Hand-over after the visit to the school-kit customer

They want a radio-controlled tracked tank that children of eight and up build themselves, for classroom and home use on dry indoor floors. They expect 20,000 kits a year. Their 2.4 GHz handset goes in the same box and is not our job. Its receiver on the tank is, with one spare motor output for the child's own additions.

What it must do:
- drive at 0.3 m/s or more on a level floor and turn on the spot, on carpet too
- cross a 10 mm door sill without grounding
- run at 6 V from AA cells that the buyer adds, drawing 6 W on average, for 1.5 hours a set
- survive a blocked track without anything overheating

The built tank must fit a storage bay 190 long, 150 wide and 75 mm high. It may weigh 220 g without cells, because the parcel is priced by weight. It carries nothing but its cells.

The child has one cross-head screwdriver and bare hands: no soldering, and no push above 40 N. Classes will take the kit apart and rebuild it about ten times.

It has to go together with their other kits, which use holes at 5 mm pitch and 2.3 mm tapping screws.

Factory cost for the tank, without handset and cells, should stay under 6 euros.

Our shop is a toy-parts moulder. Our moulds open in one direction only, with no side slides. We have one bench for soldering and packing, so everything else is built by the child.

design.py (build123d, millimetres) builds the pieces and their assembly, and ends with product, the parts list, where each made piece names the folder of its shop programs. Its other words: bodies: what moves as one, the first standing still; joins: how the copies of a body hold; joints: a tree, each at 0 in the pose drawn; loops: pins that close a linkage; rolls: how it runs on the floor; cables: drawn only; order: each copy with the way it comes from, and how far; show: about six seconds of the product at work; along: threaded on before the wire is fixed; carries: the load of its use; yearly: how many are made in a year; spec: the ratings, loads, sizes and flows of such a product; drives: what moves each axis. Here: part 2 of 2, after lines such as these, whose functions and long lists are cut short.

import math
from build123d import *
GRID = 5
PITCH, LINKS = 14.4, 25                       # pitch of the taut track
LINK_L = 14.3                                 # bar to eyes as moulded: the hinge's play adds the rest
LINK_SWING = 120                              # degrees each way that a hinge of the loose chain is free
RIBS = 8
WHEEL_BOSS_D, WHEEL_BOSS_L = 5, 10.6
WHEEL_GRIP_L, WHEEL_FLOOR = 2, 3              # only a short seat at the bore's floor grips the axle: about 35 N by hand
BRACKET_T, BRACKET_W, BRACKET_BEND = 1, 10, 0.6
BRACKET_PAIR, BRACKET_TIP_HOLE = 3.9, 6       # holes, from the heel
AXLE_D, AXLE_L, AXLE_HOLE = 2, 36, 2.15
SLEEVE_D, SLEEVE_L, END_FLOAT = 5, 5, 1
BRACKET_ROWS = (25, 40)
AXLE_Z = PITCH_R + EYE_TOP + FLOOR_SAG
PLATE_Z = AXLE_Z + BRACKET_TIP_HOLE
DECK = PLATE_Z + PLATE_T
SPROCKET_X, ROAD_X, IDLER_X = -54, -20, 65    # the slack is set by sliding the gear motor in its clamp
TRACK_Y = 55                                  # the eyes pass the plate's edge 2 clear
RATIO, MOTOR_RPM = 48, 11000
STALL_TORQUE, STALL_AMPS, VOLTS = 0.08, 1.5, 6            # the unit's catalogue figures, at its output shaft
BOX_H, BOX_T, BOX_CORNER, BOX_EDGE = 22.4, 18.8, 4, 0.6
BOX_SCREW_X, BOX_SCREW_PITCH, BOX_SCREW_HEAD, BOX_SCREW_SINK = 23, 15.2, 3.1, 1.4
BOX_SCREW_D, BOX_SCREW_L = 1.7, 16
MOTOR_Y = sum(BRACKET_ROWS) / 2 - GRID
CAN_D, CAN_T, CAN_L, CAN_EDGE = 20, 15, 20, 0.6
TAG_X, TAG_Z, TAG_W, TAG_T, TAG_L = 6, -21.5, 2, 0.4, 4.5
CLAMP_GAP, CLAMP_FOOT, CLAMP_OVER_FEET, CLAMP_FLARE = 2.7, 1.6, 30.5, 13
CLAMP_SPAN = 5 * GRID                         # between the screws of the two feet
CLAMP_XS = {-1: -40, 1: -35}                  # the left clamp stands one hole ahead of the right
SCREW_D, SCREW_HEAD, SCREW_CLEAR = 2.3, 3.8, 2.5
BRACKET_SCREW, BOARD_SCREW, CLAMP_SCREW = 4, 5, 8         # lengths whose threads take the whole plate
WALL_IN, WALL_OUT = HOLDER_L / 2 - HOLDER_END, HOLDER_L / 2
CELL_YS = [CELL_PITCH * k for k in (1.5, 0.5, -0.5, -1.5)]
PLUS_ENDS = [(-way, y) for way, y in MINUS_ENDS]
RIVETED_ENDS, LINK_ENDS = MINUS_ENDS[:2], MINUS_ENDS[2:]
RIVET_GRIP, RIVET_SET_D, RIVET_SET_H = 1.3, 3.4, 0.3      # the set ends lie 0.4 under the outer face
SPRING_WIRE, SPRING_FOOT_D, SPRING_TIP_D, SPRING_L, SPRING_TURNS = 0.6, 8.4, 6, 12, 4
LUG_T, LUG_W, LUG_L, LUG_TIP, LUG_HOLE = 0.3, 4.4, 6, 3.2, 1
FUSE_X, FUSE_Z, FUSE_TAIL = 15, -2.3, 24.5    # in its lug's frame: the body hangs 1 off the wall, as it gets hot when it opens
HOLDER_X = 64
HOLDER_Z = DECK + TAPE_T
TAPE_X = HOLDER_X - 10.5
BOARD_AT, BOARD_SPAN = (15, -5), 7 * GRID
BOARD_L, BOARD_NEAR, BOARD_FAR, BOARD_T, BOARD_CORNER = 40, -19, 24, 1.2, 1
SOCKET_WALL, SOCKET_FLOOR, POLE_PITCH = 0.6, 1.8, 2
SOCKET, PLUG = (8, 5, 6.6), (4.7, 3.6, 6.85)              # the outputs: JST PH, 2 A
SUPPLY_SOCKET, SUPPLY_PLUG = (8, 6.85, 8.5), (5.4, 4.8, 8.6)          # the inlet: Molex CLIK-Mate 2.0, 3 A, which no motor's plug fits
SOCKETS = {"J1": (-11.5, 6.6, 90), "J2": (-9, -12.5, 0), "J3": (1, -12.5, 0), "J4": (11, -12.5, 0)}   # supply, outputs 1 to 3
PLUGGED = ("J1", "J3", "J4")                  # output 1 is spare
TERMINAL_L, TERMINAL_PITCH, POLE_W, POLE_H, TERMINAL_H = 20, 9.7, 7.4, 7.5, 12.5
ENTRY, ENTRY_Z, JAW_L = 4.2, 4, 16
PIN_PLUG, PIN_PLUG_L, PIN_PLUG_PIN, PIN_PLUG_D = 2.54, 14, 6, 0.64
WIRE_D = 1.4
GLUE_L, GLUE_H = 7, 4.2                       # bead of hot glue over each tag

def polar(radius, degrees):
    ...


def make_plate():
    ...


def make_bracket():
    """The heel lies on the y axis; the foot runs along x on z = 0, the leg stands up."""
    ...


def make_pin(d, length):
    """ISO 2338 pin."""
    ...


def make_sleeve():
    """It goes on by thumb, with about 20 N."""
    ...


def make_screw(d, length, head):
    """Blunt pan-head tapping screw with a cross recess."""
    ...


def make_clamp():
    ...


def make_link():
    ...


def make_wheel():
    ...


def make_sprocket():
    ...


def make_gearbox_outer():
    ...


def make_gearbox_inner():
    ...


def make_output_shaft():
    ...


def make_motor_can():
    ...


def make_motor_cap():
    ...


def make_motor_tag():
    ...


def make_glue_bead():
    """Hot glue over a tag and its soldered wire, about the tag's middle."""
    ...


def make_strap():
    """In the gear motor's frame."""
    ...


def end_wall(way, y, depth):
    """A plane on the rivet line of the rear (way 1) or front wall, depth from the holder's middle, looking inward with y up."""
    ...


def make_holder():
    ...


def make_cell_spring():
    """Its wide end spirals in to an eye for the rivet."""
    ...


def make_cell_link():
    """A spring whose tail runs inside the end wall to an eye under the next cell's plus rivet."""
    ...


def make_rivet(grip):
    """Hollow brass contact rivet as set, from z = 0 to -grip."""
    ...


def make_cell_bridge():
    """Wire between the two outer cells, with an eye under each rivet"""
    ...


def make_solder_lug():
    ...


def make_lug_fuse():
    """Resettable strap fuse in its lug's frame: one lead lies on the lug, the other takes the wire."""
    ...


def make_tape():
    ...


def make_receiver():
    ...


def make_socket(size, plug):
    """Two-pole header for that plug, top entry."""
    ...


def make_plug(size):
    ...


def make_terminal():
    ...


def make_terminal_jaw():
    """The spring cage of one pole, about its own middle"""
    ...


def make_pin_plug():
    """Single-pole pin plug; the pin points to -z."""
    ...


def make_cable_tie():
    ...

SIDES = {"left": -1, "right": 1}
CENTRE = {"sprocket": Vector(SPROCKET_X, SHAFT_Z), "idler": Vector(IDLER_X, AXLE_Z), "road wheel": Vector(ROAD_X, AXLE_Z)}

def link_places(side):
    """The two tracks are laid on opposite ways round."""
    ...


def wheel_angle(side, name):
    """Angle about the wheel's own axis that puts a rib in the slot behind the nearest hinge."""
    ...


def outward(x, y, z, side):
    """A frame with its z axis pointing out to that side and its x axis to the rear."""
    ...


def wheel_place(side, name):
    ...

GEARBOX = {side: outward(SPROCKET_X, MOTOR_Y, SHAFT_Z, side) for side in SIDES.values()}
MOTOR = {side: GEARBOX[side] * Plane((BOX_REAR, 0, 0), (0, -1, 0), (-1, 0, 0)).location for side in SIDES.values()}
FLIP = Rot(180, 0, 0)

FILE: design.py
CORNERS = [(side, name) for side in SIDES.values() for name in ("road wheel", "idler")]
BRACKETS = [Plane((CENTRE[name].X, side * (row + way * BRACKET_PAIR), PLATE_Z), (0, -side * way, 0), (0, 0, -1)).location
            for side, name in CORNERS for row, way in zip(BRACKET_ROWS, (-1, 1))]
AXLE_END = TRACK_Y - WHEEL_FLOOR
SLEEVE_Y = BRACKET_ROWS[0] - BRACKET_PAIR - END_FLOAT + (TRACK_Y - WHEEL_BOSS_L - BRACKET_ROWS[1] - BRACKET_PAIR) - SLEEVE_L
CLAMPS = [Location((CLAMP_XS[side], side * MOTOR_Y, DECK)) for side in SIDES.values()]
BOARD = Location((*BOARD_AT, DECK))
SOCKET_PLACES = {name: BOARD * Location((x, y, BOARD_T), (0, 0, turn)) for name, (x, y, turn) in SOCKETS.items()}
PLUG_PLACES = [SOCKET_PLACES[name] * Pos(0, 0, SOCKET_FLOOR) for name in PLUGGED]
HOLDER = Location((HOLDER_X, 0, HOLDER_Z))


def on_wall(way, y, depth):
    return HOLDER * end_wall(way, y, depth).location


LUGS = [on_wall(-1, y, WALL_IN + RIVET_GRIP) * Rot(0, 0, 180) for y in CELL_YS[:2]]

# The terminals hang on their wires: middle of the base, direction of the poles' row, direction of the levers
TERMINALS = [Plane((-13.5, 2.5, 49.5), (0.2, 0.75, -0.63), (-0.97, 0.25, -0.01)).location,
             Plane((7, 22, 48.5), (0.98, 0, -0.2), (0.2, 0.12, 0.98)).location,
             Plane((20, 25.5, 44.5), (0, -0.26, -0.97), (1, 0, 0)).location]
JAWS = [place * Pos(s * TERMINAL_PITCH / 2, 0, ENTRY_Z) for place in TERMINALS for s in (-1, 1)]
PIN_PLUGS = [jaw * Location((0, -JAW_L / 2, 0), (90, 0, 0)) for jaw in JAWS[2:]]
TIE = Plane((5, -12.5, 55.5), (0, 0, 1), (0.5, -0.866, 0)).location

WIRE_STEP = WIRE_D + 0.1
COIL_AXIS, COIL_TILT = Vector(0.85, -0.53, 0).normalized(), 18


def at(place, point, way):
    """A point and a direction of a piece, in the product's frame."""
    start = (place * Pos(*point)).position
    return start, (place * Pos(Vector(point) + Vector(way))).position - start


def in_tie(row, column, way):
    """A wire's place in the cable tie, rows upward and columns toward the front; way 1 runs toward the coil."""
    return at(TIE, (row * WIRE_STEP * math.sqrt(3) / 2, column * WIRE_STEP, 0), (0, 0, way))


def coil(length, width, lift, start=-120, end=120):
    """Points round one turn of the spare wire, from the angle start to the angle end; the left side is negative."""
    middle = TIE.position + COIL_AXIS * (length - width * 0.65) + Vector(0, 0, lift)
    side = Vector(-COIL_AXIS.Y, COIL_AXIS.X, math.tan(math.radians(COIL_TILT))).normalized()
    way = 1 if end > start else -1
    turns = [polar(1, a) for a in range(start, end + way, 60 * way)]
    return [(middle + COIL_AXIS * (c * width * 0.65) + side * (s * width / 2), (COIL_AXIS * (-s * 0.65) + side * (c / 2)) * way) for c, s in turns]


def wire(colour, *stations):
    """Stations are points, or points with their direction."""
    points = [s[0] if isinstance(s[0], Vector) else Vector(s) for s in stations]
    ways = [s[1] if isinstance(s[0], Vector) else (points[k + 1] - points[k]).normalized() + (points[k] - points[k - 1]).normalized() for k, s in enumerate(stations)]
    return {"d": WIRE_D, "finish": {"red": "#b3121c plastic", "black": "black plastic"}[colour],
            "through": [["frame", [round(v, 2) for v in p], [round(v, 3) for v in w.normalized()]] for p, w in zip(points, ways)]}


def in_jaw(k, end, way):
    return at(JAWS[k], (0, end * JAW_L / 2, 0), (0, end * way, 0))


def in_plug(k, pole, way):
    return at(PLUG_PLACES[k], (pole * POLE_PITCH / 2, 0, (PLUG if k else SUPPLY_PLUG)[2] - 1), (0, 0, way))


def in_pin_plug(k):
    return at(PIN_PLUGS[k], (0, 0, PIN_PLUG_L - 1), (0, 0, -1))


def on_tag(side, upper):
    """At the tag, and where the wire leaves its glue."""
    return [at(MOTOR[side], (side * upper * TAG_X, -CAN_T / 2 - TAG_L / 2, TAG_Z - way), (0, 0, -1)) for way in (TAG_W / 2, GLUE_L / 2)]


def on_lug(k):
    return at(LUGS[k], (LUG_L - 1, 0, -0.6), (1, 0, -0.5))


def on_fuse():
    """On the fuse's free lead, from where the wire turns back past the body."""
    return at(LUGS[1], (FUSE_TAIL - 1, 0, FUSE_Z - 0.6), (-1, 0, -0.8))


WIRES = [
    # holder to the front terminal
    wire("red", on_lug(0), (33.4, 14, 40.6), (28, 8, 41.5), (14, 0.5, 46), (4, -3, 51.5), in_tie(-1, 0.5, 1), *coil(36, 20, -2), in_tie(2, 0, -1), (-1, -3, 61), (-7, 6, 63), (-13, 12, 61), in_jaw(1, -1, -1)),
    wire("black", on_fuse(), (27, -2.5, 41.5), (15, -1.5, 46.5), (6.5, -3.5, 51), in_tie(-1, -0.5, 1), *coil(34, 17, -0.5), in_tie(2, 1, -1), (-2, -4, 60), (-9, 5, 63), (-14.5, 6.5, 62), in_jaw(0, -1, -1)),
    # front terminal to the receiver's supply socket
    wire("red", in_jaw(1, 1, 1), (-13, -4, 35.5), (-5, -6, 42), (-2, -7, 52), in_tie(0, 2, 1), *coil(29, 16, -5), (10.5, -4.5, 47), in_plug(0, -1, -1)),
    wire("black", in_jaw(0, 1, 1), (-14.5, -10, 40.5), (-5.5, -9, 43.5), (-0.5, -8.5, 51.5), in_tie(-1, 1.5, 1), *coil(27, 13, -3.5), (9, -3.5, 49), in_plug(0, 1, -1)),
    # output 2 to the rear terminal; the loops stay inside the plate's edge, over 4 from the passing track
    wire("red", in_plug(1, -1, 1), (15, -21.5, 45), *coil(33, 21, -5.5, -60, 60), in_tie(-2, 0, -1), (4.5, -1, 48.5), (12.5, 14, 44), (12, 31, 43), (17.5, 39, 45), in_jaw(4, 1, -1)),
    wire("black", in_plug(1, 1, 1), (15.5, -21.5, 45.5), *coil(31, 18, -6, -60, 60), in_tie(-2, -1, -1), (6.5, -0.5, 47.5), (13.5, 14, 41.5), (11.5, 30, 38), (17.5, 37.5, 37), in_jaw(5, 1, -1)),
    # output 3 to the middle terminal
    wire("red", in_plug(2, -1, 1), (32, -18, 48), *coil(36, 22, -4, 0, -120), in_tie(-2, 1, -1), (2, -1, 49), (5.5, 15, 44), (7, 33.5, 41), (10.5, 36, 46.5), in_jaw(3, 1, -1)),
    wire("black", in_plug(2, 1, 1), (32.5, -18.5, 49.5), *coil(37, 19, -2.5, 0, -120), in_tie(0, 0, -1), (-0.5, 0.5, 54), (-3.5, 16, 54), (-8.5, 32.5, 56), (-2, 36.5, 53.5), in_jaw(2, 1, -1)),
    # right motor to the middle terminal
    wire("red", *on_tag(1, 1), (1.5, 12, 48), (0.5, -0.5, 51), in_tie(0, 1, 1), *coil(30, 19, 2, -120, 60), in_tie(1, -0.5, -1), (5, -8, 56.5), in_pin_plug(1)),
    wire("black", *on_tag(1, -1), (1.5, 17.5, 40), (0, 11, 46), (-2, 0, 49.5), in_tie(1, 1.5, 1), *coil(28, 15, 3.5, -120, 60), in_tie(1, 0.5, -1), in_pin_plug(0)),
    # left motor to the rear terminal
    wire("red", *on_tag(-1, 1), (4, -17, 47), (10, -26.5, 49), *coil(32, 22, 0.5, -60, 60), in_tie(0, -2, -1), (7.5, -4.5, 54), (18.5, -2.5, 53), in_pin_plug(2)),
    wire("black", *on_tag(-1, -1), (1.5, -16.5, 39.5), (4, -18.5, 47), (11.5, -26.5, 53), *coil(26, 13, 0.5, -60, 60), in_tie(-1, -1.5, -1), (7, -5.5, 52.5), (18, -4, 47), in_pin_plug(3)),
]

if __name__ == "__main__":
    plate, bracket, sleeve, clamp, link = make_plate(), make_bracket(), make_sleeve(), make_clamp(), make_link()
    wheel, sprocket, axle = make_wheel(), make_sprocket(), make_pin(AXLE_D, AXLE_L)
    bracket_screw, board_screw, clamp_screw = (make_screw(SCREW_D, length, SCREW_HEAD) for length in (BRACKET_SCREW, BOARD_SCREW, CLAMP_SCREW))
    outer, inner, box_screw = make_gearbox_outer(), make_gearbox_inner(), make_screw(BOX_SCREW_D, BOX_SCREW_L, BOX_SCREW_HEAD)
    shaft, can, cap, tag, strap = make_output_shaft(), make_motor_can(), make_motor_cap(), make_motor_tag(), make_strap()
    bead, holder, spring, tape = make_glue_bead(), make_holder(), make_cell_spring(), make_tape()
    plus_rivet, spring_rivet = make_rivet(RIVET_GRIP), make_rivet(RIVET_GRIP + SPRING_WIRE)
    cell_link, cell_bridge, lug, lug_fuse = make_cell_link(), make_cell_bridge(), make_solder_lug(), make_lug_fuse()
    receiver, socket, plug = make_receiver(), make_socket(SOCKET, PLUG), make_plug(PLUG)
    supply_socket, supply_plug = make_socket(SUPPLY_SOCKET, SUPPLY_PLUG), make_plug(SUPPLY_PLUG)
    terminal, jaw, pin_plug, tie = make_terminal(), make_terminal_jaw(), make_pin_plug(), make_cable_tie()
    both = SIDES.values()
    assembly = Compound(children=[
        Location((0, 0, PLATE_Z)) * plate,  # Plate-1
        *[place * bracket for place in BRACKETS],  # Axle bracket
        *[place * Pos(BRACKET_PAIR, s * GRID / 2, BRACKET_T) * bracket_screw for place in BRACKETS for s in (-1, 1)],  # Bracket screw
        *[outward(CENTRE[name].X, AXLE_END - AXLE_L, AXLE_Z, side) * axle for side, name in CORNERS],  # Axle
        *[outward(CENTRE[name].X, SLEEVE_Y, AXLE_Z, side) * sleeve for side, name in CORNERS],  # Axle sleeve
        *[wheel_place(side, name) * wheel for side, name in CORNERS],  # Wheel
        *[wheel_place(side, "sprocket") * sprocket for side in both],  # Sprocket
        *[place * link for side in both for place in link_places(side)],  # Track link
        *[GEARBOX[side] * outer for side in both],  # Gearbox outer half
        *[GEARBOX[side] * FLIP * inner for side in both],  # Gearbox inner half
        *[GEARBOX[side] * Pos(BOX_SCREW_X, s * BOX_SCREW_PITCH / 2, BOX_T / 2 - BOX_SCREW_SINK) * box_screw for side in both for s in (-1, 1)],  # Gearbox screw
        *[GEARBOX[side] * Rot(0, 0, wheel_angle(side, "sprocket")) * shaft for side in both],  # Output shaft
        *[MOTOR[side] * can for side in both],  # Motor can
        *[MOTOR[side] * cap for side in both],  # Motor end cap
        *[MOTOR[side] * Pos(s * TAG_X, -CAN_T / 2, TAG_Z) * tag for side in both for s in (-1, 1)],  # Motor tag
        *[MOTOR[side] * Pos(s * TAG_X, -CAN_T / 2, TAG_Z) * bead for side in both for s in (-1, 1)],  # Glue bead
        *[GEARBOX[side] * strap for side in both],  # Motor strap
        *[place * clamp for place in CLAMPS],  # Motor clamp
        *[place * Pos(a * GRID / 2, b * CLAMP_SPAN / 2, CLAMP_GAP + CLAMP_FOOT) * clamp_screw for place in CLAMPS for a in (-1, 1) for b in (-1, 1)],  # Clamp screw
        BOARD * receiver,  # Receiver board-1
        *[BOARD * Pos(s * BOARD_SPAN / 2, 0, BOARD_T) * board_screw for s in (-1, 1)],  # Board screw
        SOCKET_PLACES["J1"] * supply_socket,  # Supply socket-1
        *[SOCKET_PLACES[name] * socket for name in ("J2", "J3", "J4")],  # Socket
        PLUG_PLACES[0] * supply_plug,  # Supply plug-1
        *[place * plug for place in PLUG_PLACES[1:]],  # Plug
        Location((TAPE_X, 0, DECK)) * tape,  # Holder pad-1
        HOLDER * holder,  # Cell holder-1
        *[on_wall(way, y, WALL_IN) * spring for way, y in RIVETED_ENDS],  # Cell spring
        *[on_wall(way, y, WALL_IN - SPRING_WIRE) * spring_rivet for way, y in RIVETED_ENDS],  # Spring rivet
        *[on_wall(way, y, WALL_IN) * plus_rivet for way, y in PLUS_ENDS],  # Contact rivet
        *[on_wall(way, y, WALL_IN) * Rot(0, 0, 90 + 90 * way) * cell_link for way, y in LINK_ENDS],  # Cell link
        on_wall(1, 0, WALL_IN + RIVET_GRIP - SPRING_WIRE / 2) * cell_bridge,  # Cell bridge-1
        *[place * lug for place in LUGS],  # Solder lug
        LUGS[1] * lug_fuse,  # Lug fuse-1
        *[place * terminal for place in TERMINALS],  # Push terminal
        *[place * jaw for place in JAWS],  # Terminal clip
        *[place * pin_plug for place in PIN_PLUGS],  # Pin plug
        TIE * tie,  # Cable tie-1
    ])


def copies(name, count):
    return [f"{name}-{k + 1}" for k in range(count)]


def made(material, finish, folder):
    return {"folder": folder, "material": material, "finish": finish}


def tapping(d, length):
    return {"bought": f"pan-head tapping screw PB{d}x{length}", "material": "steel", "finish": "chrome",
            "threads": [{"male": True, "d": d, "pitch": -round(0.35 * d, 1), "from": [0, 0, 0], "to": [0, 0, -length]}]}


def part_of(unit, material, finish, grams):
    """One visible part of a bought unit: it goes by the material of its outside, and its mass includes what it hides."""
    return {"bought": unit, "material": material, "finish": finish, "grams": grams}


def put(names, way, travel):
    return {"put": [names] if isinstance(names, str) else names, "from": list(way), "travel": travel}


def drive_to(left, right, seconds):
    """Turns of the wheels of each side; the tank travels by their mean."""
    wheels = {f"{hand} {name}": 360 * turns for hand, turns in zip(SIDES, (left, right)) for name in CENTRE}
    return {"move": {**wheels, "roll": round((left + right) / 2 * RIBS * PITCH)}, "seconds": seconds}


def axis_of(place, way=(0, 0, 1)):
    return list(at(place, (0, 0, 0), way)[1])


YELLOW, GREEN, BLUE, WHITE = "#ffd21e plastic", "#5fd024 plastic", "#2db4f0 plastic", "#f4f2ea plastic"
GEAR_MOTOR = (f"TT gear motor {RATIO}:1, double shaft, with brushed 130 motor {VOLTS} V {MOTOR_RPM} rpm and suppression ring, "
              f"{STALL_TORQUE} N m and {STALL_AMPS} A stalled")
CELL_HOLDER = f"battery holder 4 x AA in series, {VOLTS} V, side by side, ABS, with recessed contacts, leads, and a resettable fuse at the minus lug that holds 1.5 A and opens at 3 A"
TERMINAL = "push terminal CH-2 with two spring clips, 10 A"
bodies, joints, loops, joins, drives, order = {"frame": []}, [], [], [], [], []
order += [{"put": ["Plate-1"]}, put(copies("Axle bracket", 8), (0, 0, -1), 10), put(copies("Bracket screw", 16), (0, 0, -1), 15),
          {"group": "receiver", "steps": [{"put": ["Receiver board-1"]}, put(["Supply socket-1", *copies("Socket", 3)], (0, 0, 1), 10)]},
          put("@receiver", (0, 0, 1), 15), put(copies("Board screw", 2), (0, 0, 1), 15)]
for n, (hand, side) in enumerate(SIDES.items(), 1):
    out, inward, drive = (0, side, 0), (0, -side, 0), f"{hand} sprocket"
    links = copies("Track link", 2 * LINKS)[(n - 1) * LINKS:n * LINKS]
    tags, beads, screws = (copies(name, 4)[2 * n - 2:2 * n] for name in ("Motor tag", "Glue bead", "Gearbox screw"))

    def hinge(name, place, members):
        bodies[name] = members
        joints.append({"name": name, "type": "hinge", "on": "frame", "moves": name, "at": list(place.position), "axis": [-side * round(v) for v in axis_of(place)]})

    # Drive: the gear motor's shaft with the sprocket
    hinge(drive, GEARBOX[side], [f"Output shaft-{n}", f"Sprocket-{n}"])
    drives.append({"joint": drive, "by": [f"Gearbox outer half-{n}", f"Output shaft-{n}"], "rated": 0.025, "peak": STALL_TORQUE, "speed": 6 * MOTOR_RPM / RATIO, "brake": False})
    joins += [[f"Output shaft-{n}", f"Sprocket-{n}", "press"], *[[name, f"Motor end cap-{n}", "glue"] for name in beads]]
    unit = [f"{name}-{n}" for name in ("Gearbox outer half", "Gearbox inner half", "Output shaft", "Motor can", "Motor end cap", "Motor strap")] + tags + screws
    order += [{"group": f"{hand} gear motor", "steps": [{"put": unit}, {"put": beads, "in_place": "poured"}]},   # hot glue from a gun, once the leads are soldered on
              put(f"@{hand} gear motor", (0, 0, 1), 30), put(f"Motor clamp-{n}", (0, 0, 1), 30), put(f"Sprocket-{n}", out, 15)]

    # Road wheel and idler run free, each on an axle of its own; the track turns them
    for k, name in enumerate(("road wheel", "idler"), 2 * n - 1):
        hinge(f"{hand} {name}", outward(CENTRE[name].X, BRACKET_ROWS[1] + BRACKET_PAIR, AXLE_Z, side), [f"Wheel-{k}", f"Axle-{k}", f"Axle sleeve-{k}"])
        joins += [[f"Axle-{k}", f"Wheel-{k}", "press"], [f"Axle-{k}", f"Axle sleeve-{k}", "press"]]
        order += [{"group": f"{hand} {name}", "steps": [{"put": [f"Wheel-{k}"]}, put(f"Axle-{k}", inward, 10)]},
                  put(f"@{hand} {name}", out, 40), put(f"Axle sleeve-{k}", inward, 8)]

    places = link_places(side)
    first = min(range(LINKS), key=lambda k: ((places[k] * Pos(LINK_L / 2, 0, 0)).position - Vector(ROAD_X, 0, 0)).length)
    before = "frame"
    for k in [(first + step) % LINKS for step in range(1, LINKS + 1)]:
        body, bar = f"{hand} link {k + 1}", {"at": list(places[k].position), "axis": [0, -side, 0]}
        bent = round((places[k - 1].inverse() * places[k]).orientation.Y)
        if k == first:
            loops.append({"between": [before, "frame"], **bar})
        else:
            bodies[body] = [links[k]]
            joints.append({"name": body, "type": "hinge", "on": before, "moves": body, **bar, "range": [-LINK_SWING - bent, LINK_SWING - bent], "limp": True})
        before = body
    joins += [[a, b, "snap"] for a, b in zip(links, links[1:] + links[:1])]
    # The chain is snapped together on the bench, wrapped round the wheels and closed, but is listed link by link
    order += [put(name, axis_of(place), 15) for name, place in list(zip(links, places))[::-1]]
    # Tensioning: the gear motor is slid forward until the upper run sags 2 to 8 (1 mm of travel), and only then is its clamp drawn down
    order += [put(copies("Clamp screw", 8)[4 * n - 4:4 * n], (0, 0, 1), 30)]

joins += [[name, "Receiver board-1", "solder"] for name in ("Supply socket-1", *copies("Socket", 3))]
# A plug is held by its contacts' springs, and pulls out by hand
joins += [["Supply plug-1", "Supply socket-1", "press"], ["Plug-1", "Socket-2", "press"], ["Plug-2", "Socket-3", "press"]]
# The pad's two halves stay glued on, and part from each other by hand
joins += [["Holder pad-1", "Plate-1", "glue"], ["Holder pad-1", "Cell holder-1", "glue"]]
joins += [[a, b, "press"] for a, b in zip(copies("Terminal clip", 6)[2:], copies("Pin plug", 4))]   # a spring clip grips the pin, and its lever lets go
HOLDER_PARTS = {"Cell holder": 1, "Cell spring": 2, "Cell link": 2, "Cell bridge": 1, "Spring rivet": 2, "Contact rivet": 4, "Solder lug": 2, "Lug fuse": 1}
order += [
    put("Holder pad-1", (0, 0, 1), 10), put([copy for name, count in HOLDER_PARTS.items() for copy in copies(name, count)], (0, 0, 1), 25),
    put(["Supply plug-1", *copies("Plug", 2)], (0, 0, 1), 10),
    # Terminals and tie hang on the wires alone, and are listed with the frame
    *[put([f"Push terminal-{k}", f"Terminal clip-{2 * k - 1}", f"Terminal clip-{2 * k}"], (0, 0, 1), 40) for k in (3, 2, 1)],
    *[put(name, axis_of(place), 8) for name, place in zip(copies("Pin plug", 4), PIN_PLUGS)],
    {"put": ["Cable tie-1"], "in_place": "tied"}]

product = {
    "name": "DIY remote control tracked tank, toy robot kit",
    "yearly": 20000,
    "pieces": {
        "Plate": made("ABS", "#ffc814 plastic", "plate"),
        "Axle bracket": made("steel DC01", "zinc steel", "axle_bracket"),
        "Axle": {"bought": f"toy axle {AXLE_D} x {AXLE_L}, plain, chamfered", "material": "steel", "finish": "chrome"},
        "Axle sleeve": made("HDPE", "#f07820 plastic", "axle_sleeve"),
        "Wheel": made("ABS", GREEN, "wheel"),
        "Sprocket": made("ABS", GREEN, "sprocket"),
        "Track link": made("PP", BLUE, "track_link"),
        "Gearbox outer half": part_of(GEAR_MOTOR, "ABS", YELLOW, 4.7),
        "Gearbox inner half": part_of(GEAR_MOTOR, "ABS", YELLOW, 4.7),
        "Gearbox screw": part_of(GEAR_MOTOR, "steel", "chrome", 0.3),
        "Output shaft": part_of(GEAR_MOTOR, "acetal (POM)", WHITE, 2.2),
        "Motor can": part_of(GEAR_MOTOR, "steel", "zinc steel", 15.5),
        "Motor end cap": part_of(GEAR_MOTOR, "PA6", "black plastic", 1.3),
        "Motor tag": part_of(GEAR_MOTOR, "brass", "brass", 0.03),
        "Motor strap": part_of(GEAR_MOTOR, "TPU", "clear", 0.6),
        "Glue bead": {"bought": "hot-melt glue, EVA resin", "material": "resin", "finish": "#cfd2dc plastic"},
        "Motor clamp": made("ABS", "#ffc814 plastic", "motor_clamp"),
        "Bracket screw": tapping(SCREW_D, BRACKET_SCREW),
        "Board screw": tapping(SCREW_D, BOARD_SCREW),
        "Clamp screw": tapping(SCREW_D, CLAMP_SCREW),
        "Receiver board": made("FR4", "#14683c plastic", "receiver_board"),
        # Sockets and plugs go by their housings' nylon, though their contacts are tinned brass
        "Supply socket": {"bought": "Molex CLIK-Mate 2.0 socket 502443-0270, 3 A", "material": "PA6", "finish": "#efe8d6 plastic", "grams": 0.5},
        "Supply plug": {"bought": "Molex CLIK-Mate 2.0 plug 502439-0200, crimped on its 22 AWG lead", "material": "PA6", "finish": "white plastic", "grams": 0.3},
        "Socket": {"bought": "JST PH socket B2B-PH-SM4-TB, 2 A", "material": "PA6", "finish": "#efe8d6 plastic", "grams": 0.3},
        "Plug": {"bought": "JST PH plug PHR-2, crimped on its lead", "material": "PA6", "finish": "white plastic", "grams": 0.2},
        "Holder pad": {"bought": "thin hook-and-loop pad 32 x 24, 2 thick when closed, both halves self-adhesive", "material": "PA6", "finish": "black plastic", "grams": 0.8},
        "Cell holder": part_of(CELL_HOLDER, "ABS", "black plastic", 10.7),
        "Cell spring": part_of(CELL_HOLDER, "spring steel", "chrome", 0.3),
        "Cell link": part_of(CELL_HOLDER, "spring steel", "chrome", 0.3),
        "Cell bridge": part_of(CELL_HOLDER, "spring steel", "chrome", 0.15),
        "Spring rivet": part_of(CELL_HOLDER, "brass C260", "brass", 0.1),
        "Contact rivet": part_of(CELL_HOLDER, "brass C260", "brass", 0.1),
        "Solder lug": part_of(CELL_HOLDER, "brass C260", "brass", 0.07),
        "Lug fuse": part_of(CELL_HOLDER, "resin", "#e8b020 plastic", 0.4),
        "Push terminal": {"bought": TERMINAL, "material": "PP", "finish": "white plastic", "grams": 2},
        "Terminal clip": {"bought": TERMINAL, "material": "steel", "finish": "steel", "grams": 0.7},
        "Pin plug": {"bought": "single-pole pin plug 2.54, crimped on its lead", "material": "PA6", "finish": "black plastic", "grams": 0.2},
        "Cable tie": {"bought": "releasable cable tie 2.5 x 100", "material": "PA6", "finish": "white plastic", "grams": 0.15},
    },
    "bodies": bodies,
    "joins": joins,
    "joints": joints,
    "loops": loops,
    "drives": drives,
    "rolls": {"along": [-1, 0, 0], "wheels": []},
    # Battery rail: four AA cells, 6 V, 3 A with both motors stalled; holder lugs, resettable fuse F1 at the minus lug
    #   against shorts (holds 1.5 A, opens at 3), terminal 1, 22 AWG pairs, socket J1 (3 A), reverse-polarity MOSFET
    # Logic rail: 3.3 V, 25 mA, for the radio and controller; its regulator lies behind a diode and 470 uF, which carry it through a reversal
    # Left motor: 0.3 A running straight, 0.64 A turning, 1.5 A stalled; bridge 1 (5 A MOSFETs, all four switched from the controller), 0.1 ohm shunt that the controller reads,
    #   resettable fuse F2 (holds 0.75 A, opens at 1.5), socket J3 (2 A), terminal 3, pin plugs 3 and 4, 26 AWG pair
    # Right motor: the same; bridge 2, fuse F3, socket J4, terminal 2, pin plugs 1 and 2, 26 AWG pair
    # Spare output 1: bridge 3 (DRV8837, 1.8 A), shunt and fuse F4 as for the motors, socket J2; all three outputs have one pin-out, so a lead in the wrong one does no harm
    # No sensor but the shunts and a divider for the supply's voltage, and no brake, stop button or switch: taking a cell out cuts the supply
    # Steering, stopping when the signal is lost, and the stall cut-off need the controller's program and the transmitter, which are left out
    "cables": WIRES,
    "order": order,
    "show": [drive_to(1, 0, 0.7), drive_to(1, 1, 0.7), drive_to(3, 3, 1.3), drive_to(4, 2, 0.8), drive_to(3, 3, 0.8), drive_to(0, 0, 2)],
    "carries": [{"on": ["Cell holder-1"], "newtons": 0.9}],           # four alkaline cells, which the buyer adds
    "spec": {"size": [160, 130, 60], "grams": 200, "volts": VOLTS, "watts": 6, "run_hours": 1.5},
}
